Project kick-off: medical diagnosis kiosk robot

District hospitals and village clinics have too few nurses to put the first questions to every patient. They want a wheeled kiosk robot that drives up to a seated patient and asks about symptoms by voice and touch screen. It looks at the patient, reads skin temperature from a distance and holds out small sensors. We plan 10 a year. A caretaker with hand tools looks after it.

- It steers itself through openings 700 mm wide. Height at most 1,350 mm, mass at most 45 kg.
- It does at least 0.4 m/s, climbs 1:12 ramps, crosses door strips up to 7 mm high and stops before a stair edge.
- The screen's middle is 600 to 750 mm above the floor.
- Two arms bend at shoulder and elbow. Each holds a 0.2 kg sensor 450 mm ahead of its shoulder, about 700 mm high. Gaps that close at the elbow keep the 25 mm for fingers of ISO 13854.
- The head turns at least 50 degrees each way.
- A hand leaning with 100 N must neither topple nor break it: on the middle of the screen, on the stop control, down on the head's rim, and forward or outward at an elbow.
- One stop control, struck from behind, ends all movement while the kiosk keeps talking.
- It runs 3 hours at an average 60 W on a nominal 12.8 V. The clinics' chargers have a four-pin GX16 plug. Rooms reach 35 °C.
- With a flat battery, one person wheels it away.
- Materials and bought units cost under $5,000 a robot, and tooling for the whole product under $3,000.

We are a small machine builder with saws, drills, a lathe, a mill and assembly benches. Suppliers nearby offer castings, mouldings, welding, sheet work, forming, spinning, printing, circuit boards and coating.

## Design

**A hand on the screen sets the stance**

I put the screen's middle 677 mm up, so 100 N there overturns 68 N m. The base is 620 mm square. A 700 mm base would stand more firmly, but it could not drive through the opening; 620 leaves 40 mm a side for steering.

Four swivel castors stand in the corners, 244 mm from both centre lines, with 20 mm trail. After a forward move the rear pair touches 264 mm behind the middle. The pieces add up to about 40 kg, or 393 N, centred an estimated 13 mm ahead of the middle. That rights 393 × 0.277 = 109 N m. The sprung drive tyres take 120 × 0.264 = 32 of it away, which leaves 77. The push also loads the braked tyres and costs 7 more, so 75 of the 77 N m are used.

The stop button needs the same care. On an upright rear face, 690 mm high, a 100 N blow overturns 69 N m forward, against 83 − 27 = 56 that right it. So the button stands on a console, 25 degrees from upright, and is struck downward. Its axis meets the floor 132 mm ahead of the middle, inside the front castors' 224 mm, and the blow overturns nothing.

**Six wheels on an uneven floor**

With rigid drive axles, a 7 mm strip under the front castors would lift the middle by 7 × 264/488 = 3.8 mm, and the tyres would hang. Each 150 mm wheel therefore trails on a bent steel arm, pivoted 200 mm ahead, and can drop 11 mm or rise 9. The spring is compressed by 36 mm at 1.3 N/mm, which is 47 N, or 37 N at the tyre. The drive's own weight brings that to about 60 N.

On a 1:12 ramp the robot needs 33 N, plus about 8 N for rolling. That is 41 × 0.075/2 = 1.5 N m a wheel, against 2.5 rated. At 64 rpm it does 0.5 m/s.

**Pushing a dead robot, stopping a live one**

Worm gears would hold the wheels without a brake, but nobody could then push a dead robot. I choose bevel and planetary gears that turn back, with spring-applied brakes. A PUSH position on the main switch lifts the brakes. With a flat battery, two latching levers behind the notch in the skirt do it by hand.

Cliff sensors in the corners see the floor 330 mm out, 106 mm ahead of a leading castor. Braking unloads the trailing tyres, so at a friction of 0.7 they give 70 N, or 1.75 m/s² on 40 kg. From 0.5 m/s that takes 71 mm. The other 35 mm leave 70 ms for sensor, controller and drives to respond, which has still to be shown.

**A frame inside, thin covers outside**

At ten a year, moulds for the covers would use up the tooling money. A frame carries the loads, and the covers need only cheap tools:

- Skirt: 1.5 mm aluminium, laser-cut and bent, powder coated.
- Torso shells: 3 mm white ABS, cut flat and bent hot over a drum.
- Bowl and neck ring: spun aluminium.
- Dome: vacuum-formed ABS.
- Screen housing, camera box, arm covers and other odd shapes: printed PA12.

The frame is a 3 mm steel chassis, four legs, a steel skirt frame and four posts of 20 x 20 aluminium profile on a 110 mm square. A welded column would need a jig, and drilling for every tray; the profile's slots take nuts at any height. The push on the screen bends the column's foot with 100 × 0.438 = 44 N m, or 199 N a post. On the stress area of an M5 end screw that is 14 MPa.

**A head with an open centre**

A motor on the neck's axis would block the cables to lamps and top camera. The head turns instead on a 200 mm ring bearing, driven by a toothed belt from 16 to 64 teeth. The motor's 35 rpm become 52 degrees a second. Its current limit allows 82 N of belt pull, which on the drum's 51 mm pitch radius is 4 N m. A bridge with a small bearing holds the pinion's free end.

The dome stands on a five-armed spider of 8 mm aluminium. If one arm took the whole 100 N at the rim, its weakest section, 154 mm further in and 29 x 8 mm, would see 50 MPa.

**Arms that give way**

If an arm stood straight out, a little beyond its 70 degrees, the estimated masses would give 1.4 kg at 0.2 m, 0.3 kg at 0.43 m and the sensor at 0.53 m: 5 N m at the shoulder, against 10 rated. Worm gears hold it without power. A clutch slips at 16 N m, so a forward pull of about 50 N at the elbow moves the arm instead of stripping gears. The head of a screw in a slot of the housing ends its travel.

An outward 100 N at the elbow bends the 12 mm axle with 32 N m. At the keyseat that is about 240 MPa, against the 750 MPa or so at which quenched and tempered 42CrMo4 yields. Two 6001 bearings, 66 mm apart, take some 480 N each. Wheels and shoulders share this axle unit, so one housing and one axle are made four times per robot.

The elbow needs about 0.75 N m, and its servo is rated at 1.1. Rigid pieces keep 25 mm clear where the joint folds; a 1 mm rubber sleeve covers the gap and yields.

A plain forearm would give the sensor no hold. Two pairs of slots near its end therefore take silicone straps, 16 mm wide, which come in the box and hold the sensor on the front face. A lead would have to pass hose and elbow, so I choose sensors that run on their own cells and report to the computer by Bluetooth.

**Power, heat and leads**

A 20 Ah battery at 12.8 V holds 256 Wh, or 4.3 hours at 60 W. The stop button breaks the coil current of the drive relays and the brake relay, while the computer has its own fuse. A 28 m³/h fan blows up through the waist; in free flow, 60 W warm that air by 6 K.

Power and signal leads rise in separate looms, 44 mm apart. Each lead to a torso shell has a tie on the shell, a hanging loop and a plug on the column, so the shell comes away before it is unplugged. The servos' leads reach the arms in hoses.

**Putting it together**

Legs, corners and wheel drives go on the chassis first. Skirt frame and posts follow, then deck, waist, bowl and frame ring, lowered over the posts. Trays with their boards, the neck with both shoulder drives, the head drive, shells, dome and arms come next. The battery slides in from the front and the skirt closes last. To change the battery, the caretaker takes off the front panel's five screws and one stop.

**Check against the brief**

- Opening and height: met in size, 620 and 1,211 mm. The contact strip that must be added will take some of the 40 mm a side. Steering through the opening relies on the cameras and is to be tested.
- Mass: about 40 kg by sum, to be weighed. The parts that this list adds must stay within the other 5. My opening estimate was 35 kg. A robot that light would tip at some 85 N on the screen and need ballast.
- Speed: met by calculation, 0.5 m/s.
- Ramp: met on the slope, with 1.5 of 2.5 N m. A sharp crest is to be tested: it asks for 10 mm of wheel rise against 9, so a pair of castors lifts there.
- Door strips: missed from rest, to be tested rolling. From rest, the front castors need about 127 N to climb 7 mm and the tyres grip 104, so it must arrive rolling. Stopped at one, the controller backs off and takes a run.
- Stair edge: missed at a narrow stairwell, otherwise to be tested. Only the corners look down, and there is no bumper. A narrow stairwell fits between them, so more sensors must look down along the front and rear edges. A contact strip round the skirt must stop the wheels; its give limits the speed near people. Seats, leads and board inputs for both have to be worked out.
- Screen height: met, 677 mm.
- Arms: met with 0.2 kg. The forearm's end comes 515 mm ahead at 692 mm height, and the middle of the sensor on it about 490 mm ahead. Drawn to 5 N, the two straps press the sensor on with 2 × 2 × 5 = 20 N. At a friction of 0.3 that holds 6 N, against its weight of 2. The forearms sink when power is cut.
- Finger gap: met by the rigid pieces. In the last degrees of bend the knuckle presses the sleeve aside.
- Head: met, 60 degrees each way.
- Hand on the screen: missed after reversing, when it tips at about 90 N, so the controller ends each drive forwards. A stop in reverse still leaves it that way. After a forward move it holds by only 2 N m, which arms swung fully back nearly use up. That, and the strength of the screen's mounts, is to be tested. Each swing arm must get a lock that closes only once the wheels stand, and opens with their brakes: the tyres then lift off as soon as it rocks, and even after reversing 393 × 0.237 = 93 N m stand against 68. Locked, the tyres grip only about 120 × 0.7 = 84 N, so the full 100 N slides the robot back. How the lock is built has to be worked out. The model below has no swing locks, elbow brakes, contact strip or further cliff sensors yet, and can't be released without them.
- Hand on the stop button and down on the rim: it does not topple. The rim reaches about 60 mm beyond the front castors' contact, so 100 N there overturns 6 N m, against 56. The strength of the printed console and of the dome's bonded lugs is to be tested. With its arms hanging, a level push of about 65 N at the rim does rock the robot. With the swing arms locked it takes about 83/0.934 = 89 N, but with both arms held out, at 5 N m each, only 73/0.934 = 78. The brief asks only for a downward load there; whether a level one must be borne too is a question for the clinics.
- Hand at an elbow: with the arm hanging it does not topple, as 100 × 0.483 = 48 N m stand against 56 forward and 67 outward. Pushed forward, the arm gives way at about 50 N, but rises. At 70 degrees the elbow is 692 mm up and 100 N overturns 69 N m, so the robot rocks unless its tyres slide first, at about 70 N forward or 84 outward. The swing locks must cure this too: with them 73 N m stand forward, both arms held out, and 96 outward. The strength of the printed elbow is to be tested.
- Stop control: met for every drive, and the kiosk keeps talking. Missed at the elbows, where a raised forearm still sinks. Each elbow needs a spring-applied brake for the servo's 1.1 N m, as the sensor's straps add a little to the 0.75; its room and weight have to be worked out.
- Running time and supply: met, 4.3 hours at 12.8 V less a small reserve for the brakes, with a GX16 socket.
- Rooms at 35 °C: to be tested.
- Wheeling away: levers fitted, pushing force to be tested.
- Cost: not costed. Unit cost and tooling must both be added up from suppliers' prices before release, against $5,000 and $3,000. Cut, bent, formed and printed covers serve the tooling limit, and the shared axle unit the unit cost.

design.py (build123d, millimetres) builds the pieces and their assembly, and ends with product, the parts list, where each made piece names the folder of its shop programs. Its other words: bodies: what moves as one, the first standing still; joins: how the copies of a body hold; joints: a tree, each at 0 in the pose drawn; flexible: thin and springy; stops: copies that meet at the end of a range; couples: gears, screws, belts and cables; followers: pushed along until they touch; rolls: how it runs on the floor; springs: their two ends; cables: drawn only; order: each copy with the way it comes from, and how far; show: about six seconds of the product at work; along: threaded on before the wire is fixed; bends: pressed aside as the other moves; yearly: how many are made in a year; spec: the ratings, loads, sizes and flows of such a product; drives: what moves each axis; tools: tool points with their payload. Part 1 of 5:

FILE: design.py
"""Medical assistant kiosk robot: two driven wheels under a pyramid skirt, a torso with a touch screen
two arms with shoulder and elbow, and a faceted dome that pans. x points forward, y to its left."""

import math
from collections import defaultdict
from contextlib import contextmanager

from build123d import *


# ---- pose
HEAD_PAN, PAN_RANGE = 7, 60
SHOULDER_RANGE, ELBOW_RANGE = (-10, 70), (-10, 90)
SIDES = {"left": 1, "right": -1}
ELBOW_BEND = {"left": -10, "right": 50}

# ---- stock and holes
PANEL_T, SHEET_T, STEEL_T, PLATE_T, SHELL_T, WALL = 1.5, 2, 3, 5, 3, 2.5
SEAM, LEAD, TAP_ROOM = 0.3, 0.5, 2.5  # between neighbouring covers; chamfer of turned pieces; core hole past a blind thread
CLEAR = {2: 2.4, 3: 3.4, 4: 4.5, 5: 5.5, 8: 8.4}
PITCH = {2: 0.4, 3: 0.5, 4: 0.7, 5: 0.8, 6: 1}
INSERT_L, M4_WASHER = {3: 4, 4: 6}, 0.8
CLINCH = {3: 4.2, 4: 5.4, 5: 6.4}  # holes for self-clinching nuts
PANEL_HOLE, SHELL_HOLE = 6.5, 4.8  # wide, so that the seams of skirt and torso can be set
GROMMET_HOLE, BUTTON_HOLE, COUNTERBORE = 20, 22.3, 8.4  # the last for an M4 button head

# ---- skirt: the sizes are those of the panels' inner faces
SKIRT_HALF, SKIRT_Z, SLOPE, PANEL_H = 310, 35, 48, 292
CORNER_RISE, CORNER_RUN, CORNER_R = 9, 18, 30
RETURN_AT, RETURN_HALF = 2 * PANEL_T, 284  # the lower edge is folded in level, against knocks: start up the slope, half length
RETURN_WIDE, RETURN_SLIM = (28, 190), (7.5, 225)  # its width and how far along the edge; slim where the castors swing
NOTCH_HALF, NOTCH_DEEP = 104, 93
NOTCH_RIVETS, RIVET_D, RIVET_HOLE = [(-42, 108), (42, 108)], 2.5, 2.8
NOTCH_TAB, NOTCH_TAB_L = (36, 64), 21  # along the notch's edge from its apex
LOW_SCREWS = [(u, 56) for u in (-220, 220)]  # along the edge, up the slope
HIGH_SCREWS = [(u, 240) for u in (-100, 0, 100)]
MAIN_SWITCH_AT, CHARGE_AT, CHARGE_HOLE = (75, 200), (-110, 205), 16.2  # GX16
DECK, DECK_Z, DECK_T = 230, 254, 12
DECK_SCREWS = [(u * x, v * y) for x, y in ((68, 97), (86, 86)) for u in (-1, 1) for v in (-1, 1)]
WAIST_D, WAIST_WALL = 200, 2.5

# ---- chassis and column
WHEEL_D, WHEEL_W, WHEEL_MOTOR_Y = 150, 32, 48
AXIS_DROP = 38  # from a plate's underside to the axle that hangs on it
CHASSIS_Z = WHEEL_D / 2 + AXIS_DROP
CHASSIS_TOP = CHASSIS_Z + STEEL_T
CHASSIS_HALF, CHASSIS_TAB, CHASSIS_TAB_L, STEEL_R = 232, 28, 64, 4
WHEEL_BAY, NOTCH_BAY, BAY_R = (76, 160), (28, 90), 8  # half length and inner edge; depth and width
GEAR_WINDOW, PLUG_WINDOW, PLUG_WINDOW_X = (124, 140), (62, 104), 153  # the gearboxes rise into the first; the motors' plugs are reached through the second
AIR_WINDOW, AIR_WINDOWS = (44, 52), [(x, y) for x in (-112, 112) for y in (-190, 190)]
# Four rigid castors stand in the skirt's corners, and carry what the sprung tyres leave of the weight: 272 of 393 N. It parks after a forward move, castors trailing.
# About the rear pair the weight less the springs then rights 77 N m; 100 N on the screen overturn 68, and 7 more through the braked swing arms.
CORNERS, CASTOR_R = (45, 315, 135, 225), 345
CASTOR_D, CASTOR_W, CASTOR_H, CASTOR_TRAIL, CASTOR_HEAD, CASTOR_STEM = 63, 22, 82, 20, 34, 15  # stem M8
SHOE_TOP = CASTOR_H + PLATE_T
# In a corner, x runs outward along the diagonal from the castor's axis
SHOE, CORNER_SCREWS = [(-87, 27), (-67, 27), (0, CASTOR_HEAD / 2)], [(-40, 0), (-77, -18), (-77, 18)]
HIP_HALF, HIP_FOOT, CASTOR_ROOM = 14, 36, [(55.5, 0), (55.5, 42), (44, 58), (27, 71), (18.5, SHOE_TOP)]
STRUT_W, STRUT_T, STRUT_SLOPE, STRUT_HEAD, STRUT_END = 18, 3, 45, 15, 9
CLIFF_AT, CLIFF_DIP, CLIFF_BOARD, CLIFF_PITCH = (66, 0, 41), 35, (20, 9, 1.6), 14  # each sees the floor 330 out on both axes
CLIFF_LEAD, CLIFF_LEAD_Y, CLIFF_GROOVE = [(68.5, 44.5), (55, 58), (2, 100), (-100, 100)], 6, 3
# Each drive wheel trails on a long, flat swing arm, so that driving and braking change the tyre's load little.
# A soft, deeply preloaded spring gives the tyre 60 N: 67 when it has risen 9, and 51 when it has dropped 11.
SWING_Z, SWING_W, SWING_REAR, SWING_RANGE = 38, 91, 26, (-3.2, 2.6)
SWING_WINDOWS, CHEEK_HOLES = [(-2, 28), (92, 60), (160, 60)], [(58, 31, 28), (100, 28, 24), (140, 24, 18)]  # x and length; x, z and d
PIVOT_X, PIVOT_Z, PIVOT_D, PIVOT_EYE, PIVOT_TAP, BUSH = 200, 56, 10, 14, 12, (12, 7, 18, 1)  # the bush's outside, length, flange and its thickness
PIVOT_L = SWING_W + 2 * (BUSH[3] + SEAM)
HANGER_W, HANGER_SCREW_Y = 40, 32
SPRING_X, SPRING_D, SPRING_WIRE, SPRING_COILS, SPRING_FREE = 40, 22, 1.8, 10, 108
SPRING_L = CHASSIS_Z - SWING_Z - STEEL_T
GUIDE_D, GUIDE_TAP, BUMP, DROOP_SCREW, DROOP_SLOT = 16, 15, 7.5, 20, (14, 9)  # shoulder screw 8 x 20, ISO 7379
GUIDE_L = SPRING_L - BUMP
CHASSIS_GROMMETS = [(-200, 22), (-200, -22)]
TIE_X, TIE_Y, TIE_WEB, TIE_SLOT, TIE_LOOM = 87, 85, 13, (5, 3), 4.7
TIES = [(x, y) for x in (-TIE_X, TIE_X) for y in (-TIE_Y, TIE_Y)]
BATTERY, TERMINAL_Y, TERMINAL_Z, TERMINAL_L = (167, 181, 77), 72, 59, 8
PAD_T, PAD_W, PAD_L, BATTERY_TRAY_T, BATTERY_LIP, BATTERY_LIP_H, BATTERY_PLAY, STRAP_FOOT = 3, 20, 130, 3, 140, 22, 0.5, 22
PAD_FITTED = 2  # the stop squeezes the foam by a third
BATTERY_Z, BATTERY_END = CHASSIS_TOP + BATTERY_TRAY_T, BATTERY[0] / 2 + PAD_FITTED
BATTERY_STOP_FOOT, BATTERY_STOP_SCREWS = 27, [(104, -50), (104, 50)]
STRAP_X, STRAP_Y = 62, 106
STRAP_SCREWS = [(x, y) for x in (-STRAP_X, STRAP_X) for y in (-STRAP_Y, STRAP_Y)]
PROFILE, SLOT_W, SLOT_LIP, SLOT_DEEP, END_TAP = 20, 6.2, 1.8, 6, 16
SLOT_NUT, SLOT_BALL_D, SLOT_BALL_AT = (-4.5, 8.5), 3, 6  # its ends and its sprung ball, along the slot from the thread
LEGS = [(x, y) for x in (-104, 104) for y in (-104, 104)]
POST = 55
POSTS = [(x, y) for x in (-POST, POST) for y in (-POST, POST)]
DECK_SPACER = 15
FRAME_TOP = DECK_Z - DECK_SPACER
FRAME_Z = FRAME_TOP - STEEL_T
FRAME_HALF, FRAME_FLANGE, FRAME_FLANGE_L = 121, 112, 44
FRAME_SCALLOP, FRAME_SCALLOPS = (72, 50), [(-50, 224), (50, 224)]  # out of the flanges between the screws: along the edge, up the slope
RISER_Y = 22
FRAME_GROMMETS = [(-62, RISER_Y), (-62, -RISER_Y)]
FAN, FAN_T, FAN_PITCH, FAN_BORE = 60, 15, 50, 57

# ---- bought electrics: body (length, width, height), hole pitches, sockets on its top, and where each lies on its plate
DRIVER = ((75, 59, 17), (67, 51), {"supply": (-18, 23), "loop": (18, 23), "motor 1": (-20, -23), "signal": (0, -23), "motor 2": (20, -23)})
FUSE_BLOCK = ((90, 50, 32), (80, 0), {"switch in": (-30, -18), "minus": (-18, -18), "plus": (-6, -18), "computer": (6, -18), "hub": (18, -18), "logic": (30, -18),
                                      "wheels": (-30, 18), "torso": (-18, 18), "release": (-6, 18), "switch out": (6, 18), "push": (18, 18), "charger": (30, 18)})
RELAY = ((70, 50, 28), (60, 0), {"wheels in": (-18, 14), "torso in": (-6, 14), "release": (6, 14), "torso": (18, 14),
                                 "wheels": (-18, -14), "brake 1": (-6, -14), "brake 2": (6, -14), "coils": (18, -14)})
CHARGE_DIODE = ((46, 20, 10), (38, 0), {"in": (7, 0), "out": (-7, 0)})
CONVERTER = ((64, 34, 18), (56, 0), {"supply": (17, 0), "servos": (-17, 0)})
AMPLIFIER = ((56, 34, 14), (48, 0), {"usb": (12, 8), "microphone": (-12, 8), "speaker 1": (0, -8), "speaker 2": (12, -8)})
USB_HUB = ((60, 40, 14), (52, 0), {"amplifier": (-13, 10), "host": (0, 10), "thermal": (13, 10), "supply": (-13, -10), "top": (0, -10), "colour": (13, -10)})
COMPUTER = ((115, 115, 40), (75, 75), {"supply": (-40, 0), "screen": (-20, 0), "touch": (0, 0), "to hub": (20, 0), "board": (40, 0)})  # VESA 75, M4; sockets in its upper side
MODULE_FOOT, MODULE_EAR, PORT = 3, 9, (8, 6.5, 4)
USB_A, HDMI_A, PLUG_L = (5.1, 12.5), (4.6, 14), 35  # the standards' mouths; how far their plugs stand out
DATA_PORTS = {"screen": HDMI_A} | dict.fromkeys(("touch", "to hub", "board", "amplifier", "host", "thermal", "top", "colour", "usb"), USB_A)
WHEEL_DRIVER_AT, RELAY_AT, FUSE_BLOCK_AT, CHARGE_DIODE_AT = (-148, -72), (-148, -4), (-148, 72), (-188, 76)
BOARD, BOARD_T, BOARD_LIFT = (160, 90), 1.6, 6
BOARD_HOLES = [(x, y) for x in (-74, 0, 74) for y in (-24, 24)]
BOARD_AT, CONVERTER_AT, DRIVERS_AT = (0, 92), (0, 233), [(-42, 178), (42, 178)]
COMPUTER_AT, AMPLIFIER_AT, USB_HUB_AT = (0, 172), (-48, 75), (48, 75)
SOCKET_ROW = 38
SOCKETS = {  # name: (x on the board, row, family and pins); only sockets that are wired alike are of one kind
    "supply": (-71, -1, "Micro-Fit 2"), "relay": (-59, -1, "PH 4"), "charger": (-48, -1, "PH 2"), "fan": (-39, -1, "KK 2"),
    "cliff 1": (-27, -1, "XH 3"), "cliff 2": (-15, -1, "XH 3"), "cliff 3": (-3, -1, "XH 3"), "cliff 4": (9, -1, "XH 3"),
    "wheel driver": (24, -1, "PH 3"), "left encoder": (41, -1, "XH 4"), "right encoder": (58, -1, "XH 4"),
    "left servo": (-71, 1, "VH 3"), "left shoulder": (-55, 1, "XH 5"), "shoulder driver": (-41, 1, "PH 3"), "lamps": (-30, 1, "XH 2"),
    "servo supply": (-19, 1, "VH 2"), "stop": (-6, 1, "Micro-Fit 4"), "pan limits": (9, 1, "ZH 2"), "pan encoder": (24, 1, "XH 4"),
    "pan driver": (40, 1, "PH 3"), "right shoulder": (55, 1, "XH 5"), "right servo": (71, 1, "VH 3")}

# ---- axle unit of wheels and shoulders, along z from the gearbox's face
GEARBOX, GEARBOX_END, GEARBOX_BOSS = (82, 58, 40), 29, 2.5
MOTOR_D, MOTOR_L = 50, 90
WHEEL_STAGES = {"planetary": (42, GEARBOX_END, 69), "motor": (MOTOR_D, 69, 152), "encoder": (44, 152, 168), "brake": (46, 168, 193)}  # d; from and to, ahead of the axle
RELEASE_L, RELEASE_W, RELEASE_T, RELEASE_GRIP, RELEASE_PIN, RELEASE_TURN = 45, 10, 4, 28, 6, 30  # the brake's hand lever hangs just behind the notch's lower edge
CLUTCH_D, CLUTCH_DEEP = 44, 6  # the bored recess in a shoulder gearbox's back, round the spring and nut of its slip clutch
MOTOR_SHAFT, MOTOR_SHAFT_L, STUB_D, STUB_FLAT, STUB_L = 12, 22, 10, 4, 12
FLANGE_SCREWS = [(x, y) for x in (-18, 18) for y in (-18, 18)]
BACK_SCREWS = [(20, 20), (20, -20), (-44, 0)]
BRACKET_T, BRACKET_HALF, BRACKET_FOOT, BRACKET_R, MOTOR_SPACER = 4, 45, 26, 4, 50
FOOT_SCREWS = [(-32, -18), (32, -18)]  # x, z
AXLE_D, BEARING_RING, BEARING_D, BEARING_W = 12, 17.1, 28, 8  # ball bearing 6001
HOUSING_D, HOUSING_L, HOUSING_BORE, FLANGE_D, FLANGE_T, SPIGOT_L = 38, 114, 24, 64, 8, 3.5
HOUSING_HOLE = HOUSING_D + SEAM
SWING_Y = WHEEL_MOTOR_Y + BRACKET_T + FLANGE_T + SWING_W / 2
INNER_BEARING, SEAT_PRESS, AXLE_PLAY = 40, 0.01, 0.02
AXLE_HEAD_D, AXLE_HEAD_Z, AXLE_COLLAR_D, AXLE_BORE_L, AXLE_TAP = 24, 4, 16, 22, 14
# A shoulder's end stop: the head of an M6 screw in the axle runs in a slot of the housing, and meets its ends 6 degrees past the range.
STOP_SCREW_Z, STOP_FLAT, STOP_FLAT_W, STOP_TAP, STOP_SLOT, STOP_FLOOR = 33, 11, 12, 15, 10.5, 9.5
MID_RANGE, STOP_TURN = sum(SHOULDER_RANGE) / 2, (SHOULDER_RANGE[1] - SHOULDER_RANGE[0]) / 2 + 5
SLEEVE_D, SLEEVE_BORE, SLEEVE_EDGE = 16, 12.2, 0.3
SLEEVE_L = HOUSING_L - INNER_BEARING - 2 * BEARING_W
SEAT_FLOAT = 0.2  # the outer seat is this much deeper, so that the end screw can't brace the bearings against each other
SHIM_T, HUB_L, WASHER_T = 1, 29, 2
HUB_Z = HOUSING_L + SHIM_T
AXLE_END = HUB_Z + HUB_L - 0.5
KEY_W, KEY_L, KEY_SEAT, KEYWAY = 4, 20, 2.5, 7.8  # DIN 6885 A
KEY_Z = HUB_Z + HUB_L / 2
MOTOR_KEY_L, MOTOR_KEY_Z, KEYWAY_L, RELIEF_D = 16, 13, 18, 5  # the blind keyway runs out in a cross hole
RELIEF_Z = AXLE_HEAD_Z + KEYWAY_L + 1
HUB_D, HUB_PILOT_L, HUB_FLANGE_D, HUB_FLANGE_T, HUB_PCD, HUB_SCREWS = 30, 5, 60, 8, 46, 6
CAM_D, CAM_L, LOBE_R, LOBE_RISE, LOBE_DWELL, LOBE_FOOT = 20, 25, 18, 3, 9, 22  # the last two in degrees to each side
CAM_SCREW_Z = (-6.5, -21)
CARRIER_H, CARRIER_T, CARRIER_LEG, CARRIER_GRIP, SWITCH_PAD, PILOT_HOLE = 33, 3, 12, 10, 7, 1.7
POT_HOLE, POT_FLAT, POT_TAB_HOLE, POT_TAB = 7.3, 1.5, 3, (7.8, 0)
CARRIER = [(27, -27), (27, 27), (-20, 35), (-34, 27), (-52, 7), (-52, -7), (-34, -27), (-20, -35)]
CARRIER_RING, CARRIER_SPIGOT, SWITCH_SET = (39, 50), 2.5, 1.2  # bore and outside; the switches slide this far each way
GIMBAL, GIMBAL_SLOT, GIMBAL_ARC = (11.5, 15), 1.2, 150  # two pairs of slots let the potentiometer follow its shaft
SWITCH_T, SWITCH_PITCH = 6.4, 9.5  # subminiature microswitch with roller lever
LEVER_HINGE, LEVER_L, LEVER_W, LEVER_LIFT, LEVER_SWING, ROLLER_D, ROLLER_RISE = (-8.6, 7.6), 16, 3.6, 12.5, 10.5, 4.8, 3.4
ROLLER_PRESSED = (7.2, 14.4)  # on a cam's dwell: midway between switching (14.8) and its lowest (14)
SHOULDER_SWITCH_LEAD, PAN_SWITCH_LEAD = 15.5, 10  # degrees from the cam's middle to the roller at the end of the range; it trips 1 to 3 later

# ---- torso
TORSO_R, TORSO_Z, SHOULDER_Z = 150, 505, 800
BOWL_Z, BOWL_R, BOWL_CONE, BOWL_BEND, BOWL_SCREW_Z = 448, 123, 28, 6, 466
TOP_Z = SHOULDER_Z + AXIS_DROP
TOP_TOP = TOP_Z + PLATE_T
RING_TOP = TORSO_Z + PLATE_T
SHELL_SCREW_TURN, SHELL_SCREW_Z = 6.5, (527, 765)  # degrees from the seam, heights
COLLAR_SCREW_TURN, COLLAR_SCREW_Z = 11.5, 820
AXLE_NOTCH = 40
AIR_HOLE, AIR_HOLE_R, AIR_HOLE_STEP = 36, 119, 25  # in the frame ring
BLOCK_HALF, BLOCK_Y, BLOCK_Z, BLOCK_FOOT = 24, 116, (456, 540), 8
BLOCK_SCREWS = [(-14, 107), (14, 107)]
SADDLE_HALF, SADDLE_Y, SADDLE_Z = 36, 126, 752
SADDLE_SCREWS = [(-14, 135), (14, 135)]
TRAY_X, TRAY_HALF, TRAY_H, TRAY_FOOT = POST + PROFILE / 2, 85, 265, 22
TRAY_SCREWS = [(u, v) for u in (-POST, POST) for v in (22, 252)]
TRAY_GROMMETS = [(-RISER_Y, 24), (RISER_Y, 24)]
TRAY_FOOT_SCREWS = [(-74, 17), (74, 17)]
VENT_TURNS, VENT_Z, VENT = range(-36, 37, 6), (560, 752), (6, 60)
COLLAR_SEAM = 2
# The stop button is struck downward: its axis meets the floor between the castors, so no blow along it can rock the robot.
STOP_AT, STOP_TILT, STOP_DEEP = (190, 690), 25, 47  # behind the axis and height; degrees from upright; its contacts' depth
CONSOLE_W, CONSOLE_TOP, CONSOLE_H, CONSOLE_Z, CONSOLE_BLEND, CONSOLE_RIB = 76, (-58, 28), 66, 604, 8, (160, 23)
CONSOLE_SCREW_TURN, CONSOLE_SCREW_Z = 11, (620, 697)
# Where a lead passes a shell: degrees from its middle, the grommet's height, and that of the tie which grips the lead
SHELL_LEADS = {"screen": (0, 760, 665), "speakers": (-18, 690, 645), "stop": (0, 630, 672)}
SHELL_TIE_SLOT, SHELL_TIE_PLAY = (3, 7), 0.2
STOP_COUPLER_AT, SPEAKER_COUPLER_AT = (68, 228), (-72, 135)  # on the trays, where the shells are unplugged
SCREEN_X, SCREEN_HALF, SCREEN_ROOT, SCREEN_Z, SCREEN_CHAMFER, SCREEN_ROUND, SCREEN_BLEND = 217, 64, (110, 97), (518, 789), 10, 6, 24
SCREEN_SCREW_TURN, SCREEN_SCREW_Z = 32, (560, 750)
DISPLAY, DISPLAY_Z, WINDOW, BEZEL_T = (117, 193), 677, (100, 177), 2  # an 8 inch panel of 1024 x 600 shows 99.4 x 176.6
DISPLAY_BOARD, DISPLAY_PORTS = (10, 85), {"screen": (-10, 10.5), "touch": (10, 7)}  # from and to, upward; place and width of mini HDMI and micro USB
DISPLAY_EARS = [(u, v) for u in (-45, 45) for v in (-102.5, 102.5)]
SPEAKERS, GRILLE_PITCH, GRILLE_SLOT = [(177, -30), (177, 30)], 5.5, (40, 3)
SCREEN_RIB_Y, RIB_T, EAR_DEEP = 72, 12, 7

# ---- neck and head
NECK_R, NECK_BULGE_R, NECK_CORNER, NECK_BULGE_Z, NECK_STEP_Z, NECK_TOP = 189, 202, 18, 862, 878, 928
NECK_Z = TOP_Z - PANEL_T
NECK_HOLE, TOP_R = 297, 180
NECK_SCREWS = [(x, y) for x in (-70, 70) for y in (-157, 157)]
HOSE_D, HOSE_TURN, HOSE_Z, HOSE_HOLE, HOSE_HEADING, HOSE_DIP = 18, 60, 893, 28, 76, 34
HOSE_BORE, HOSE_BARB, HOSE_DEEP, HOSE_INSIDE = 18.5, 17.4, 22, 14  # its sockets; the upper one lies this far inside the ring
PLUG_WAY, EDGING_T, EDGING_LIP = 13, 1, 2  # a servo's plug passes hose and sockets; a grommet strip lines the ring's hole
HOSE_POST, HOSE_FOOT_SCREWS = (14, 20), [(-22, 0), (-34, 0)]
BOX_X, BOX_W, BOX_Z = 288, 150, (845, 917)
LENS_Z, COLOUR_Y, THERMAL_Y, MIC_Y = 882, 42, -28, -54
COLOUR_D, THERMAL_D, MIC_HOLE, CAMERA_PITCH, CAMERA_BOSS = 26, 20, 5, 26, 14
BOX_BLEND, LENS_RING, THERMAL_DISH, MIC_DISH, DISH_DEEP, FLUTE = 10, 32, 28, 12, 1.8, (26, 0.8)
BOX_SCREW_TURN, BOX_SCREW_Z, BOX_CABLE_Z = 20, 907, 897
TOP_WINDOWS = [(118, 0, 60), (-108, 84, 50), (-108, -84, 50), (108, 84, 50), (108, -84, 50), (0, 0, 36)]  # x, y, d
BELT_PITCH, BELT_TEETH, BELT_W, BELT_LINE, PINION_TEETH, DRUM_TEETH = 5, 90, 9, 0.57, 16, 64  # HTD 5M
PAN_MOTOR_X, BELT_Z, PAN_MOTOR_D, PAN_SHAFT_OFFSET, PAN_MOTOR_PCD, PAN_BOSS_D = -118.9, 864, 37, 7, 31, 12
MOTOR_PLATE, BELT_SLACK, BELT_TAKE_UP = (60, 84), 8, 3  # the motor slides in to take the belt and out to tighten it
MOTOR_PLATE_SCREWS = [(x, y) for x in (-14, 14) for y in (-34, 34)]
PAN_SHAFT_L, JOURNAL_L, PINION_BEARING, PINION_RING, PINION_FLANGE = 21, 14, (6, 15, 5), 8.9, (17, 1.2)  # flanged ball bearing F696
PINION_SEAT = PINION_BEARING[1] - SEAT_PRESS  # reamed
BRIDGE, BRIDGE_POSTS, BRIDGE_SPACER = [(-14, 9), (-5, 28), (5, 28), (28, 4)], [(0, -22), (0, 22), (21, 0)], 25
PILLAR_D, PILLAR_L, PILLAR_TAP = 12, 78, 14
TURNTABLE_D, TURNTABLE_SPLIT, TURNTABLE_BORE, TURNTABLE_T = 200, 171, 142, 9.5
PILLAR_PCD, PILLAR_TURNS, HEAD_PCD = 186, (30, 150, 210, 330), 156
TURNTABLE_Z = TOP_TOP + PILLAR_L
DRUM_Z = TURNTABLE_Z + TURNTABLE_T + 0.5
DRUM_FLANGE_D, DRUM_FLANGE_T, DRUM_D, DRUM_BORE, DRUM_PLAY = 168, 5, 105, 88, 0.4
LUG_R, LUG_RAMP, LUG_DWELL, LUG_HALF = (44, 56), 4, 7, 17  # under the drum; the last two in degrees to each side
PAN_STOP, STOP_PIN_R, STOP_PIN_D, STOP_PIN_H = 66, 52, 10, 6  # a head turned by hand ends here
HEAD_CLIPS = [(10, 3.5), (-10, 2)]  # x and d of the head's two cables
HEAD_PLATE_Z = DRUM_Z + DRUM_FLANGE_T
HEAD_WINDOW_W, HEAD_WINDOW_R, HEAD_WINDOW_ARC = 76, 135, 26
SPIDER_T, SPIDER_HUB, SPIDER_ROOT, SPIDER_TIP, SPIDER_BLEND = 8, (132, 180), 40, 16, 30  # the hub's bore and outside
SPIDER_TOP = HEAD_PLATE_Z + PANEL_T + SPIDER_T
DOME_Z, DOME_H, DOME_EDGE, DOME_WALL, DOME_FILLET = 934, 223, 115, 3, 8
RIM_BEAD, RIM_BEAD_Z, RIM_LIP = 1.2, (-2, 6), 0.8  # the round trim on the rim
# The dome is the cap of a truncated icosahedron. Facets: (degrees from upright, edges from the centre, first turn, count)
CROWN, UPPER, PENTAGON, LOWER = (0, 2.327, 0, 1), (37.38, 2.267, 36, 5), (63.43, 2.327, 0, 5), (79.19, 2.267, 36, 5)
DOME_LUG_R, DOME_LUG = 238, (36, 24)
TOP_CAMERA_X, TOP_CAMERA_D, TOP_CAMERA_BASE, TOP_CAMERA_R, TOP_CAMERA_H = 42, 76, 31, 28, 54
TOP_CAMERA_PCD, TOP_CAMERA_HOLE, LAMP_HOLE = 44, 20, 8  # the second passes a USB-A plug
LAMP, LAMP_SKEW, LAMP_AT, LAMP_BAND, LAMP_T, PANE_T, LED_T = (108, 84), 46, (-15, 34), 19, 7, 2, 1.6
LAMPS = [(-36, 1), (36, -1), (180, 1)]  # turn of the facet, hand
LAMP_SCREW_Y = 35

# ---- arms: the origin lies on the shoulder's axis, on the inner face of the arm plate; y points outward
ARM_Y, ARM_HALF, ARM_T, ARM_BEVEL, ARM_FLANGE, ARM_PLATE_T = 226, 78, 70, 12, 20, 3
SHOULDER_MOTOR_Y = ARM_Y - HUB_Z - HUB_PILOT_L + ARM_PLATE_T
ARM_TOP, CUFF_TOP, CUFF_END, CAP_H, ARM_BLEND = 40, -240, -274, 48, 6
CAP_FOOT, CAP_CROWN = (160, 60, 42), (124, 42, 37)  # length, width, middle
INLAY_X, INLAY_Y, INLAY_Z = -54, 44, (-56, -38)
COVER_SCREW_Y, COVER_SCREW_Z = 13, (10, -215)
# Cuff, cover and arm plate stay a finger's gap (ISO 13854) from knuckle and forearm at every angle; a rubber sleeve covers that gap, and gives way.
FINGER_GAP, CUFF_LAP, CUFF_RUBBER, CUFF_BLEND, CUFF_BOSS = 25, 16, 1, 5, 9
CUFF_SCREWS = [(x, CUFF_TOP + CUFF_LAP / 2) for x in (-60, 60)]
CUFF_RELIEF, CUFF_MOUTH = (-54, -14), 28  # the hard cuff is cut away ahead of these x at its end and its top; half the opening for the servo holder
LEAD_HOLE, LEAD_Z = 18, -188
# The hose socket leans back about the lead's hole, so that the hose hangs in an easy bow over the shoulder's whole range.
SOCKET_LEAN, SOCKET_MOUTH, SOCKET_Y, SOCKET_L, SOCKET_SCREW_R = 55, 38, -13, 48, 16
COUPLER, COUPLER_AT = (10, 8, 28), (40, -160)  # where the servo is unplugged
ELBOW_Y, ELBOW_Z = ARM_T / 2, -317
# From here the origin lies on the elbow's axis, in the forearm's middle plane; points are (forward, up)
KNUCKLE = [(-20, 29), (4, 35), (29, 19), (32, -18), (52, -54), (52, -91), (-32, -42), (-33, -20)]
KNUCKLE_HALF, KNUCKLE_TAPER, KNUCKLE_ROUND, KNUCKLE_BLEND, KNUCKLE_LIP = 31, 20, 24, 2, 6
FOREARM = [(KNUCKLE[-2], KNUCKLE[-3], 18.5), ((-33, -113), (41, -144), 17), ((-20, -171), (27, -191), 15), ((-16, -217), (17, -228), 13)]
FOREARM_BEVEL = 4
STRAP_SLOT, STRAP_SLOTS, STRAP_SLOT_TURN = (18, 4), [(15.4, -208.9), (25.8, -172.2)], 74  # just behind the front face, for the sensor's two straps
FOREARM_SCREWS, FOREARM_PEG, PEG_D, FOREARM_GRIP = (20, 42), 74, 14, 10  # along the joint from its rear end
TONGUE_R, CHEEK_IN, HORN_Y, HORN_PCD, IDLER, IDLER_RING = 24, -25.3, 26.1, 16, (4, 13, 5), 6.9  # ball bearing 624
IDLER_SEAT = IDLER[1] + 0.02  # reamed, with room for the adhesive
SERVO, SERVO_AXIS, SERVO_EAR_Y, SERVO_DOWN = (40.4, 20), 10.1, 9.7, 26.7  # standard servo
SERVO_SCREWS = [(x, z) for x in (-5, 5) for z in (-14.65, 34.85)]
HOLDER_FOOT, HOLDER_NECK, HOLDER_SCREWS = (78, 114), 44, [(x, z) for x in (-15, 15) for z in (86, 106)]

FOOT, HEAD = (Align.CENTER, Align.CENTER, Align.MIN), (Align.CENTER, Align.CENTER, Align.MAX)
ADD, CUT, KEEP = Mode.ADD, Mode.SUBTRACT, Mode.INTERSECT
UP, DOWN = (0, 0, 1), (0, 0, -1)
QUARTERS = (0, 90, 180, 270)


# ---- places

def sin(angle):
    return math.sin(math.radians(angle))


def cos(angle):
    return math.cos(math.radians(angle))


def tan(angle):
    return math.tan(math.radians(angle))


def polar(r, angle):
    return r * cos(angle), r * sin(angle)


def circle_of(d, count, first=0):
    return [polar(d / 2, first + 360 * k / count) for k in range(count)]


def square_of(pitch):
    return [(x * pitch / 2, y * pitch / 2) for x in (-1, 1) for y in (-1, 1)]


def facing(at, way):
    """A place at a point, with its z along way."""
    return Plane(origin=at, z_dir=way).location


def above(points, z):
    return [Pos(x, y, z) for x, y in points]


def below(points, z):
    return [Pos(x, y, z) * Rot(180, 0, 0) for x, y in points]


def across(points, y, way):
    """Places for (x, z) points on a face at y that looks along way times y."""
    return [facing((x, y, z), (0, way, 0)) for x, z in points]


def radial(r, angle, z, way=1):
    return facing((*polar(r, angle), z), (*polar(way, angle), 0))


def skirt_half(z):
    return SKIRT_HALF - (z - SKIRT_Z) / tan(SLOPE)


def skirt_face(turn):
    """The inner face of a skirt panel: x along its lower edge, y up the slope."""
    return Rot(0, 0, turn) * Pos(SKIRT_HALF, 0, SKIRT_Z) * Rot(0, 0, 90) * Rot(SLOPE, 0, 0)


def axle_place(side, y, z):
    """The face of a gearbox: z outward along the axle, y up."""
    return Plane(origin=(0, side * y, z), x_dir=(-side, 0, 0), z_dir=(0, side, 0)).location


def bracket_screws(y):
    """Where the feet of a left and a right drive bracket at y are screwed to their plate."""
    return [(x, side * (y + z)) for side in (1, -1) for x, z in FOOT_SCREWS]


def corner_place(turn):
    """On the floor under a castor's axis: x outward along the diagonal."""
    return Rot(0, 0, turn) * Pos(CASTOR_R, 0)


def module_screws(module, at, turn=0):
    along, over = module[1]
    holes = sorted({(x * along / 2, y * over / 2) for x in (-1, 1) for y in (-1, 1)})
    return [(at[0] + x * cos(turn) - y * sin(turn), at[1] + x * sin(turn) + y * cos(turn)) for x, y in holes]


def switch_places(radius, turn, inside=False):
    """Two microswitches, lying on z = 0 at that turn to either side, whose rollers ride up on a cam of that radius, from outside or inside."""
    flip = Pos(0, 0, SWITCH_T) * Rot(180, 0, 0)
    first = Rot(0, 0, turn) * Pos(radius, 0) * Rot(0, 0, 90) * (flip if inside else Location()) * Pos(-ROLLER_PRESSED[0], -ROLLER_PRESSED[1])
    return [first, flip * first]


def switch_screws(places):
    return [tuple((place * Pos(x, 0)).position)[:2] for place in places for x in (-SWITCH_PITCH / 2, SWITCH_PITCH / 2)]


def facet(kind, turn, inset=0):
    """The middle of a facet of the dome, whose rim is at z = 0: y up the slope, z outward."""
    centre = DOME_H - CROWN[1] * DOME_EDGE
    return Pos(0, 0, centre) * Rot(0, 0, turn + 90) * Rot(kind[0], 0, 0) * Pos(0, 0, kind[1] * DOME_EDGE - inset)


def lamp_place(turn, hand):
    return facet(UPPER, turn) * Pos(hand * LAMP_AT[0], LAMP_AT[1])


def lamp_outline(inset, hand=1):
    """The slanted outline of a lamp, drawn in from that of its frame."""
    length, height = LAMP
    x, y = length / 2 - inset * math.hypot(1, LAMP_SKEW / height), height / 2 - inset
    return [(hand * (u * x + v * y * LAMP_SKEW / height), v * y) for u, v in ((-1, -1), (1, -1), (1, 1), (-1, 1))][::hand]


def lamp_screws(hand, z=0):
    return below([(hand * y * LAMP_SKEW / LAMP[1], y) for y in (-LAMP_SCREW_Y, LAMP_SCREW_Y)], z)


def hose_place(side, run=0):
    """On the hose's axis, that far outside the neck ring: z along the hose."""
    x, y = polar(NECK_R, side * HOSE_TURN)
    return Pos(x, y, HOSE_Z) * Rot(0, 0, side * HOSE_HEADING) * Rot(0, 90 + HOSE_DIP, 0) * Pos(0, 0, run)


def hose_holder_place(side):
    """On the top plate, under the middle of the hose's socket: x the way the hose leaves."""
    x, y, _ = hose_place(side, -HOSE_INSIDE - HOSE_DEEP / 2).position
    return Pos(x, y, TOP_TOP) * Rot(0, 0, side * HOSE_HEADING)


def hose_socket_place(side):
    """On the arm plate, over the lead's hole: z out of the socket's mouth."""
    return Pos(0, 0, LEAD_Z) * Rot(0, -side * SOCKET_LEAN, 0)


def cam_screws(radii=(CAM_D / 2, CAM_D / 2)):
    return [radial(r, 0, z) for r, z in zip(radii, CAM_SCREW_Z)]


def bowl_screw(inset=0):
    """Where a screw enters the bowl's cone, on the left side."""
    return Pos(0, BOWL_R + (BOWL_SCREW_Z - BOWL_Z) * tan(BOWL_CONE), BOWL_SCREW_Z) * Rot(-90 - BOWL_CONE, 0, 0) * Pos(0, 0, -inset)


def forearm_joint():
    """The joint between knuckle and forearm: x along it from its rear end, z toward the elbow."""
    (x0, z0), (x1, z1), _ = FOREARM[0]
    return Plane(origin=(x0, 0, z0), x_dir=(x1 - x0, 0, z1 - z0), z_dir=(z0 - z1, 0, x1 - x0)).location


PAN_SWITCHES = switch_places(LUG_R[0], PAN_RANGE + PAN_SWITCH_LEAD, inside=True)
SHOULDER_SWITCHES = [Rot(0, 0, 180) * place for place in switch_places(LOBE_R, (SHOULDER_RANGE[1] - SHOULDER_RANGE[0]) / 2 + SHOULDER_SWITCH_LEAD)]
STOP_PINS = [polar(STOP_PIN_R, side * (PAN_STOP + LUG_HALF + math.degrees(math.asin(STOP_PIN_D / 2 / STOP_PIN_R)))) for side in (1, -1)]
HOSE_HOLDER_SCREWS = [tuple((hose_holder_place(side) * Pos(*at)).position)[:2] for side in (1, -1) for at in HOSE_FOOT_SCREWS]
SOCKET_SCREWS = [polar(SOCKET_SCREW_R, 90 + k * SOCKET_LEAN) for k in (1, -1)]
SOCKET_HOLES = [polar(SOCKET_SCREW_R, 90 + k * SOCKET_LEAN) for k in (2, 0, -2)]  # one plate serves both arms: each takes the middle hole and the rear one
PILLARS = [polar(PILLAR_PCD / 2, turn) for turn in PILLAR_TURNS]
PAN_MOTOR_SCREWS = [(x - PAN_SHAFT_OFFSET, y) for x, y in circle_of(PAN_MOTOR_PCD, 6) if abs(y) > 1]
HEAD_SCREWS = circle_of(HEAD_PCD, 4, 45)
HORN_SCREWS = circle_of(HORN_PCD, 4, 45)
DOME_SCREWS = circle_of(2 * DOME_LUG_R, LOWER[3], LOWER[2])
TOP_CAMERA_HOLES = circle_of(TOP_CAMERA_PCD, 3, 60)
PAN_PLATE_PLACE = Pos(PAN_MOTOR_X, 0, TOP_TOP) * Rot(0, 0, 180)
PAN_PLATE_SCREWS = [(PAN_MOTOR_X - x, y) for x, y in MOTOR_PLATE_SCREWS]
TOP_CAMERA_SCREWS = [(TOP_CAMERA_X + x, y) for x, y in TOP_CAMERA_HOLES]
CLIFF_SEAT = Plane(CLIFF_AT, (0, 1, 0), (cos(CLIFF_DIP), 0, -sin(CLIFF_DIP))).location
STOP_SEAT = Pos(STOP_AT[0], 0, STOP_AT[1]) * Rot(0, STOP_TILT, 0)
CLIFF_SCREWS = [(-CLIFF_PITCH / 2, 0), (CLIFF_PITCH / 2, 0)]
CASTOR_SCREWS = [tuple((corner_place(turn) * Pos(*at)).position)[:2] for turn in CORNERS for at in CORNER_SCREWS]
HANGER_SCREWS = [(PIVOT_X, side * SWING_Y + k * HANGER_SCREW_Y) for side in (1, -1) for k in (-1, 1)]
SPRINGS = [(SPRING_X, side * SWING_Y) for side in (1, -1)]
BASE_MODULES = [("Motor driver", DRIVER, WHEEL_DRIVER_AT, 270), ("Relay", RELAY, RELAY_AT, 0), ("Fuse block", FUSE_BLOCK, FUSE_BLOCK_AT, 90),
                ("Charge diode", CHARGE_DIODE, CHARGE_DIODE_AT, 90)]
BASE_MODULE_SCREWS = [at for _, *placed in BASE_MODULES for at in module_screws(*placed)]
REAR_MODULE_SCREWS = module_screws(DRIVER, DRIVERS_AT[0]) + module_screws(DRIVER, DRIVERS_AT[1]) + module_screws(CONVERTER, CONVERTER_AT)
FRONT_MODULE_SCREWS = module_screws(AMPLIFIER, AMPLIFIER_AT) + module_screws(USB_HUB, USB_HUB_AT)
BOARD_SCREWS = [(BOARD_AT[0] + x, BOARD_AT[1] + y) for x, y in BOARD_HOLES]
VESA_SCREWS = module_screws(COMPUTER, COMPUTER_AT)
TRAY_RING_SCREWS = [(side * (TRAY_X + out), y) for side in (1, -1) for y, out in TRAY_FOOT_SCREWS]
CAMERA_SCREWS = [(y + u, LENS_Z + v) for y in (COLOUR_Y, THERMAL_Y) for u, v in square_of(CAMERA_PITCH)]


def both_sides(points):
    return [(x, side * y) for side in (1, -1) for x, y in points]


def shell_screws(r):
    return [radial(r, side * (90 - SHELL_SCREW_TURN), z) for side in (1, -1) for z in SHELL_SCREW_Z]


def collar_screws(r):
    return [radial(r, side * (90 - COLLAR_SCREW_TURN), COLLAR_SCREW_Z) for side in (1, -1)]


def screen_screws(r):
    return [radial(r, side * SCREEN_SCREW_TURN, z, -1) for side in (1, -1) for z in SCREEN_SCREW_Z]


def console_screws(r):
    return [radial(r, side * CONSOLE_SCREW_TURN, z, -1) for side in (1, -1) for z in CONSOLE_SCREW_Z]


def shell_grommets(*leads):
    return [radial(TORSO_R, *SHELL_LEADS[lead][:2]) for lead in leads]


def tie_slots(*leads):
    """Turn, height and size of the two slots in a shell for each lead's tie."""
    apart = math.degrees(((TIE_WEB + SHELL_TIE_SLOT[0]) / 2 - SHELL_TIE_PLAY) / TORSO_R)
    return [(SHELL_LEADS[lead][0] + side * apart, SHELL_LEADS[lead][2], SHELL_TIE_SLOT) for lead in leads for side in (1, -1)]


def vent_slots():
    return [(turn, z, VENT) for turn in VENT_TURNS for z in VENT_Z]


def box_screws(r):
    return [radial(r, side * BOX_SCREW_TURN, BOX_SCREW_Z, -1) for side in (1, -1)]


def stop_slot_ends():
    return [radial(HOUSING_D / 2, k * STOP_TURN, STOP_SCREW_Z) for k in (-1, 1)]


def port_face(sizes):
    """The face of a bought unit that its sockets lie in."""
    _, width, height = sizes[0]
    return Pos(0, width / 2, height / 2) * Rot(-90, 0, 0) if sizes is COMPUTER else Pos(0, 0, height)


def block_inserts():
    return [radial(TORSO_R - SHELL_T, 90 + k * SHELL_SCREW_TURN, SHELL_SCREW_Z[0]) for k in (-1, 1)] + [bowl_screw(PANEL_T)]


def saddle_inserts():
    sides = [(SHELL_SCREW_TURN, SHELL_SCREW_Z[1]), (COLLAR_SCREW_TURN, COLLAR_SCREW_Z)]
    return [radial(TORSO_R - SHELL_T, 90 + k * turn, z) for turn, z in sides for k in (-1, 1)] + above(SADDLE_SCREWS, TOP_Z)


def cover_screws(x):
    return [facing((side * x, COVER_SCREW_Y, z), (side, 0, 0)) for side in (1, -1) for z in COVER_SCREW_Z]


def forearm_screws(z=0):
    return [forearm_joint() * Pos(x, 0, z) for x in FOREARM_SCREWS]


# ---- features

def rod(d, z0, z1, at=((0, 0),), mode=ADD):
    with Locations(*[(x, y, z0) for x, y in at]):
        Cylinder(d / 2, z1 - z0, align=FOOT, mode=mode)


def block(x0, x1, y0, y1, z0, z1, mode=ADD):
    with Locations(((x0 + x1) / 2, (y0 + y1) / 2, (z0 + z1) / 2)):
        Box(abs(x1 - x0), abs(y1 - y0), abs(z1 - z0), mode=mode)


def holes(d, places, depth, out=1):
    """Holes that run down the z of each place, from a little outside it."""
    with Locations(*[place * Pos(0, 0, out) for place in places]):
        Cylinder(d / 2, depth + out, align=HEAD, mode=CUT)


def insert_holes(thread, places, more=3):
    holes(thread + 1, places, INSERT_L[thread] + more)


def blind_threads(thread, places, length):
    holes(thread, places, length)
    holes(thread - PITCH[thread], places, length + TAP_ROOM)


def hose_bore(mouth):
    """A socket down the z of a place, with two barbs that grip the hose, and a way on for the lead in it."""
    r, barb, way, end = HOSE_BORE / 2, HOSE_BARB / 2, PLUG_WAY / 2, -HOSE_DEEP - 23
    barbs = [point for z in (-5, -12) for point in ((r, z), (barb, z - 3), (r, z - 3))]
    with BuildPart() as bore:
        turned([(0, HOSE_D), (r + 1, HOSE_D), (r + 1, 0), (r, -1), *barbs, (r, -HOSE_DEEP), (way, -HOSE_DEEP), (way, end), (0, end)])
    return mouth * bore.part


def discs(d, points, mode=CUT):
    with Locations(*points):
        Circle(d / 2, mode=mode)


def outline(points, plane=Plane.XY):
    with BuildSketch(plane) as sketch:
        Polygon(*points, align=None)
    return sketch.sketch


def prism(points, plane, start, end, mode=ADD):
    extrude(outline(points, plane.offset(start)), amount=end - start, dir=plane.z_dir, mode=mode)


def turned(points, mode=ADD):
    """A body of revolution about z through (radius, z) points."""
    revolve(outline(points, Plane.XZ), Axis.Z, mode=mode)


def flange(root, t, r, angle, length, y0, y1):
    """A bend and its leg. root lies on the sheet's face where the bend starts: x over the edge, z the way it folds."""
    arc = lambda radius, a, run=0: (radius * sin(a) + run * cos(a), r - radius * cos(a) + run * sin(a))
    with BuildSketch(Plane(root * Pos(0, y1, 0) * Plane.XZ.location)) as section:
        with BuildLine():
            for radius in (r, r + t):
                ThreePointArc(arc(radius, 0), arc(radius, angle / 2), arc(radius, angle))
            Line(arc(r, 0), arc(r + t, 0))
            Polyline(arc(r, angle), arc(r, angle, length), arc(r + t, angle, length), arc(r + t, angle))
        make_face()
    extrude(section.sketch, amount=y1 - y0, dir=Plane(root).y_dir * -1)


def sloping_flanges(z, half, spans, length):
    """Flanges on all four sides of a steel plate whose top is at z, bent down to lie behind the skirt's panels."""
    start = skirt_half(z) - (STEEL_R + STEEL_T) * tan(SLOPE / 2)
    for turn in QUARTERS:
        for y0, y1 in spans:
            with Locations(Rot(0, 0, turn)):
                block(half, start, y0, y1, 0, STEEL_T)
            flange(Rot(0, 0, turn) * Pos(start, 0, 0) * Rot(180, 0, 0), STEEL_T, STEEL_R, SLOPE, length, -y1, -y0)


def panel_screws(points, z=0):
    return [skirt_face(turn) * Pos(u, v, z) for turn in QUARTERS for u, v in points]

# ---- base

def make_chassis():
    with BuildPart() as chassis:
        with BuildSketch():
            Rectangle(2 * CHASSIS_HALF, 2 * CHASSIS_HALF)
            with Locations((0, CHASSIS_HALF), (0, -CHASSIS_HALF)):  # wheel bays
                RectangleRounded(2 * WHEEL_BAY[0], 2 * (CHASSIS_HALF - WHEEL_BAY[1]), BAY_R, mode=CUT)
            with Locations((CHASSIS_HALF, 0)):  # room for the notch wall
                RectangleRounded(2 * NOTCH_BAY[0], NOTCH_BAY[1], BAY_R, mode=CUT)
            RectangleRounded(*GEAR_WINDOW, BAY_R, mode=CUT)
            with Locations((PLUG_WINDOW_X, 0)):
                RectangleRounded(*PLUG_WINDOW, BAY_R, mode=CUT)
            with Locations(*AIR_WINDOWS):
                RectangleRounded(*AIR_WINDOW, BAY_R, mode=CUT)
            discs(CLEAR[5], LEGS + CASTOR_SCREWS + HANGER_SCREWS + SPRINGS)
            discs(CLINCH[5], STRAP_SCREWS + BATTERY_STOP_SCREWS)
            discs(3, BASE_MODULE_SCREWS)
            discs(GROMMET_HOLE, CHASSIS_GROMMETS)
            with Locations(*[(x, y + side * (TIE_WEB + TIE_SLOT[1]) / 2) for x, y in TIES for side in (1, -1)]):
                RectangleRounded(*TIE_SLOT, 0.5, mode=CUT)
        extrude(amount=STEEL_T)
        sloping_flanges(CHASSIS_TOP, CHASSIS_HALF, [(-CHASSIS_HALF, CHASSIS_TAB - CHASSIS_HALF), (CHASSIS_HALF - CHASSIS_TAB, CHASSIS_HALF)], CHASSIS_TAB_L)
        holes(CLINCH[5], [Pos(0, 0, -CHASSIS_Z) * place for place in panel_screws(LOW_SCREWS)], STEEL_T + 1)
    return chassis.part


def make_skirt_frame():
    with BuildPart() as frame:
        with BuildSketch():
            RectangleRounded(2 * FRAME_HALF, 2 * FRAME_HALF, 4)
            discs(CLEAR[5], LEGS + POSTS)
            discs(CLINCH[4], DECK_SCREWS + square_of(FAN_PITCH))
            discs(FAN_BORE, [(0, 0)])
            discs(GROMMET_HOLE, FRAME_GROMMETS)
        extrude(amount=STEEL_T)
        sloping_flanges(FRAME_TOP, FRAME_HALF, [(-FRAME_FLANGE, FRAME_FLANGE)], FRAME_FLANGE_L)
        holes(CLINCH[5], [Pos(0, 0, -FRAME_Z) * place for place in panel_screws(HIGH_SCREWS)], STEEL_T + 1)
        with BuildSketch(*[Plane(Pos(0, 0, -FRAME_Z) * place) for place in panel_screws(FRAME_SCALLOPS, 1)]):
            RectangleRounded(*FRAME_SCALLOP, BAY_R)
        extrude(amount=-STEEL_T - 2, mode=CUT)
    return frame.part


def skirt_panel(notch=False, openings=()):
    edge, apex = lambda v: SKIRT_HALF - v * cos(SLOPE) - SEAM / 2, NOTCH_DEEP / cos(SLOPE)
    half, mouth = [(SKIRT_HALF - CORNER_RUN, RETURN_AT), (edge(CORNER_RISE), CORNER_RISE), (edge(PANEL_H), PANEL_H)], NOTCH_HALF * (1 - RETURN_AT / apex)
    vee = [(-mouth, RETURN_AT), (0, apex), (mouth, RETURN_AT)] if notch else []
    spans = [(-RETURN_HALF, -NOTCH_HALF - 4), (NOTCH_HALF + 4, RETURN_HALF)] if notch else [(-RETURN_HALF, RETURN_HALF)]
    fold = SKIRT_HALF - RETURN_AT * cos(SLOPE) - PANEL_T * sin(SLOPE)
    (wide, start), (slim, end) = RETURN_WIDE, RETURN_SLIM
    with BuildPart() as panel:
        with BuildSketch() as flat:
            Polygon(*vee, *half, *[(-u, v) for u, v in half[::-1]], align=None)
            fillet([v for v in flat.vertices().group_by(Axis.Y)[0] if abs(v.X) > 2 * NOTCH_HALF], CORNER_R)
            discs(PANEL_HOLE, LOW_SCREWS + HIGH_SCREWS)
            for d, at in openings:
                discs(d, [at])
        extrude(amount=PANEL_T)
        for span in spans:
            flange(Plane((0, RETURN_AT, 0), (0, -1, 0), DOWN).location, PANEL_T, PANEL_T, 180 - SLOPE, wide, *span)
        for side in (1, -1):  # room for the castors
            corners = [(wide + 1, start), (wide, start), (slim, end), (slim, RETURN_HALF + 1), (wide + 1, RETURN_HALF + 1)]
            prism([(fold - w, side * u) for w, u in corners], Plane(skirt_face(0).inverse()), 0, SKIRT_Z, CUT)
    return panel.part


def make_side_panel():
    return skirt_panel()


def make_front_panel():
    return skirt_panel(notch=True, openings=[(RIVET_HOLE, at) for at in NOTCH_RIVETS])


def make_rear_panel():
    return skirt_panel(openings=[(BUTTON_HOLE, MAIN_SWITCH_AT), (CHARGE_HOLE, CHARGE_AT)])


def make_notch_wall():
    """Two upright triangles, bent from one blank, with a tab each for the rivet that holds it for welding; the origin is the foot of the notch's apex."""
    spread, length = math.degrees(math.atan2(NOTCH_HALF, NOTCH_DEEP)), math.hypot(NOTCH_HALF, NOTCH_DEEP)
    top = lambda run: NOTCH_DEEP * tan(SLOPE) * (1 - run / length)
    r, end = PANEL_T + 0.5, length - 3
    start, centre = r / tan(spread), r / sin(spread)
    down, back = Vector(NOTCH_DEEP, NOTCH_HALF, -top(0)), Vector(-sin(spread), cos(spread), 0)
    panel = Pos(NOTCH_DEEP - SKIRT_HALF, 0, -SKIRT_Z) * skirt_face(0)
    bend = Plane(panel).z_dir.get_angle(-back)
    root = Plane((0, 0, top(0)), down.cross(back), back).location * Pos(-2 * PANEL_T * tan(bend / 2), 0, PANEL_T)
    with BuildPart() as wall:
        prism([(start, 0), (end, 0), (end, top(end)), (start, top(start))], Plane.XZ.rotated((0, 0, spread)), -PANEL_T, 0)
        with Locations(root):
            block(0, 3, *NOTCH_TAB, -2 * PANEL_T, 1, CUT)
            for at, relief in zip(NOTCH_TAB, (-PANEL_T, PANEL_T)):
                block(-PANEL_T, 3, at, at + relief, -2 * PANEL_T, 1, CUT)
        flange(root, PANEL_T, PANEL_T, bend, NOTCH_TAB_L, *NOTCH_TAB)
        holes(RIVET_HOLE, [panel * Pos(*NOTCH_RIVETS[1])], PANEL_T + 1)
        mirror(about=Plane.XZ)
        with BuildSketch():
            with Locations((centre, 0)):
                Circle(r + PANEL_T)
                Circle(r, mode=CUT)
                Polygon((0, 0), polar(4 * r, 90 + spread), polar(4 * r, 180), polar(4 * r, 270 - spread), align=None, mode=KEEP)
        extrude(amount=top(start))
    return wall.part


def make_deck():
    with BuildPart() as deck:
        with BuildSketch():
            RectangleRounded(DECK, DECK, 6)
            Circle(WAIST_D / 2 + SEAM, mode=CUT)
            discs(CLEAR[4], DECK_SCREWS)
        extrude(amount=DECK_T)
    return deck.part


def make_waist():
    with BuildPart() as waist:
        rod(WAIST_D, 0, TORSO_Z - FRAME_TOP)
        rod(WAIST_D - 2 * WAIST_WALL, 0, TORSO_Z - FRAME_TOP, mode=CUT)
    return waist.part


def make_battery_tray():
    """The battery slides in over its front edge, under the straps, up to the lip."""
    t = BATTERY_TRAY_T
    half = BATTERY_END - t
    with BuildPart() as tray:
        with BuildSketch():
            RectangleRounded(2 * (half - t), 2 * STRAP_Y + 24, 4)
            Rectangle(2 * half, BATTERY_LIP)
            RectangleRounded(*GEAR_WINDOW, BAY_R, mode=CUT)
            discs(CLEAR[5], STRAP_SCREWS)
            discs(12, SPRINGS)  # clears the screws of the spring guides
        extrude(amount=t)
        flange(Rot(0, 0, 180) * Pos(half, 0, t), t, t, 90, BATTERY_LIP_H, -BATTERY_LIP / 2, BATTERY_LIP / 2)
    return tray.part


def make_battery_stop():
    t = BATTERY_TRAY_T
    with BuildPart() as stop:
        block(BATTERY_END + 2 * t, BATTERY_END + BATTERY_STOP_FOOT, -BATTERY_LIP / 2, BATTERY_LIP / 2, 0, t)
        fillet(stop.edges().filter_by(Axis.Z).group_by(Axis.X)[-1], 4)
        flange(Pos(BATTERY_END + 2 * t, 0, t) * Rot(0, 0, 180), t, t, 90, BATTERY_LIP_H, -BATTERY_LIP / 2, BATTERY_LIP / 2)
        holes(CLEAR[5], above(BATTERY_STOP_SCREWS, t), t)
    return stop.part


def make_battery_strap():
    """A hat section; the origin is midway between its feet."""
    inside, height, r = BATTERY[1] / 2 + BATTERY_PLAY, BATTERY[2] + BATTERY_PLAY, PANEL_T
    with BuildPart() as strap:
        block(-inside + r, inside - r, -PAD_W / 2, PAD_W / 2, height, height + PANEL_T)
        for turn in (0, 180):
            flange(Rot(0, 0, turn) * Pos(inside - r, 0, height) * Rot(180, 0, 0), PANEL_T, r, 90, height - 2 * r - PANEL_T, -PAD_W / 2, PAD_W / 2)
            flange(Rot(0, 0, turn) * Pos(inside + PANEL_T, 0, r + PANEL_T) * Rot(0, 90, 0), PANEL_T, r, 90, STRAP_FOOT, -PAD_W / 2, PAD_W / 2)
        holes(CLEAR[5], above([(-STRAP_Y, 0), (STRAP_Y, 0)], PANEL_T), PANEL_T)
    return strap.part


def make_battery_pad():
    with BuildPart() as pad:
        with BuildSketch():
            RectangleRounded(PAD_W, PAD_L, 2)
        extrude(amount=PAD_T)
    return pad.part


def profile_outline():
    """The 20 x 20 aluminium profile with four slots of 6."""
    a = PROFILE / 2
    half = [(a - SLOT_DEEP, 2.8), (a - 3.2, 5.6), (a - SLOT_LIP, 5.6), (a - SLOT_LIP, SLOT_W / 2), (a, SLOT_W / 2), (a, a - 0.8)]
    side = [(x, -y) for x, y in half[::-1]] + half
    return [(x * cos(turn) - y * sin(turn), x * sin(turn) + y * cos(turn)) for turn in QUARTERS for x, y in side]


def profile_bar(length):
    with BuildPart() as bar:
        prism(profile_outline(), Plane.XY, 0, length)
        rod(5 - PITCH[5], 0, length, mode=CUT)
        holes(5, above([(0, 0)], length) + below([(0, 0)], 0), END_TAP)
    return bar.part


def make_leg():
    return profile_bar(FRAME_Z - STRUT_T - CHASSIS_TOP)


def make_post():
    return profile_bar(TOP_Z - FRAME_TOP)


def make_castor_shoe():
    with BuildPart() as shoe:
        with BuildSketch() as flat:
            Polygon(*[(x, -y) for x, y in SHOE], *SHOE[::-1], align=None)
            fillet(flat.vertices().group_by(Axis.X)[0], 4)
            Circle(CASTOR_HEAD / 2)
            Circle(CLEAR[8] / 2, mode=CUT)
            discs(CLEAR[5], CORNER_SCREWS)
        extrude(amount=PLATE_T)
    return shoe.part


def make_corner_block():
    """Lies between castor shoe and chassis. Its horn runs down behind the seam of two panels, backs their corners and carries a cliff sensor."""
    half = SHOE + [(CASTOR_HEAD, HIP_HALF), (CLIFF_AT[0] + HIP_HALF, HIP_HALF)]
    floor = [(x, z - 0.6 * CLIFF_GROOVE) for x, z in CLIFF_LEAD]
    with BuildPart() as corner:
        prism([(x, -y) for x, y in half] + half[::-1], Plane.XY, HIP_FOOT, CHASSIS_Z)
        fillet(corner.edges().filter_by(Axis.Z).group_by(Axis.X)[0], 4)
        for side in (1, -1):
            panel = Pos(-CASTOR_R, 0) * skirt_face(-45 * side)
            split(bisect_by=Plane(panel).offset(-SEAM), keep=Keep.BOTTOM)
            with Locations(panel):  # room for the chassis' tab
                block(0, side * (CHASSIS_HALF + 0.5), 0, PANEL_H, -STEEL_T - 1, 0, CUT)
        split(bisect_by=Plane(CLIFF_SEAT), keep=Keep.BOTTOM)
        block(-CASTOR_R, 0, -CASTOR_D, CASTOR_D, 0, SHOE_TOP, CUT)
        turned([(0, 0), *CASTOR_ROOM, (0, SHOE_TOP)], CUT)
        rod(17, SHOE_TOP, CHASSIS_Z, mode=CUT)  # for the castor's nut
        rod(CLEAR[5], SHOE_TOP, CHASSIS_Z, CORNER_SCREWS, CUT)
        prism(floor + [(floor[-1][0], CHASSIS_Z), (floor[0][0], CHASSIS_Z)], Plane.XZ, -CLIFF_LEAD_Y - CLIFF_GROOVE / 2, CLIFF_GROOVE / 2 - CLIFF_LEAD_Y, CUT)
        holes(PILOT_HOLE, [CLIFF_SEAT * place for place in above(CLIFF_SCREWS, 0)], 7)
    return corner.part
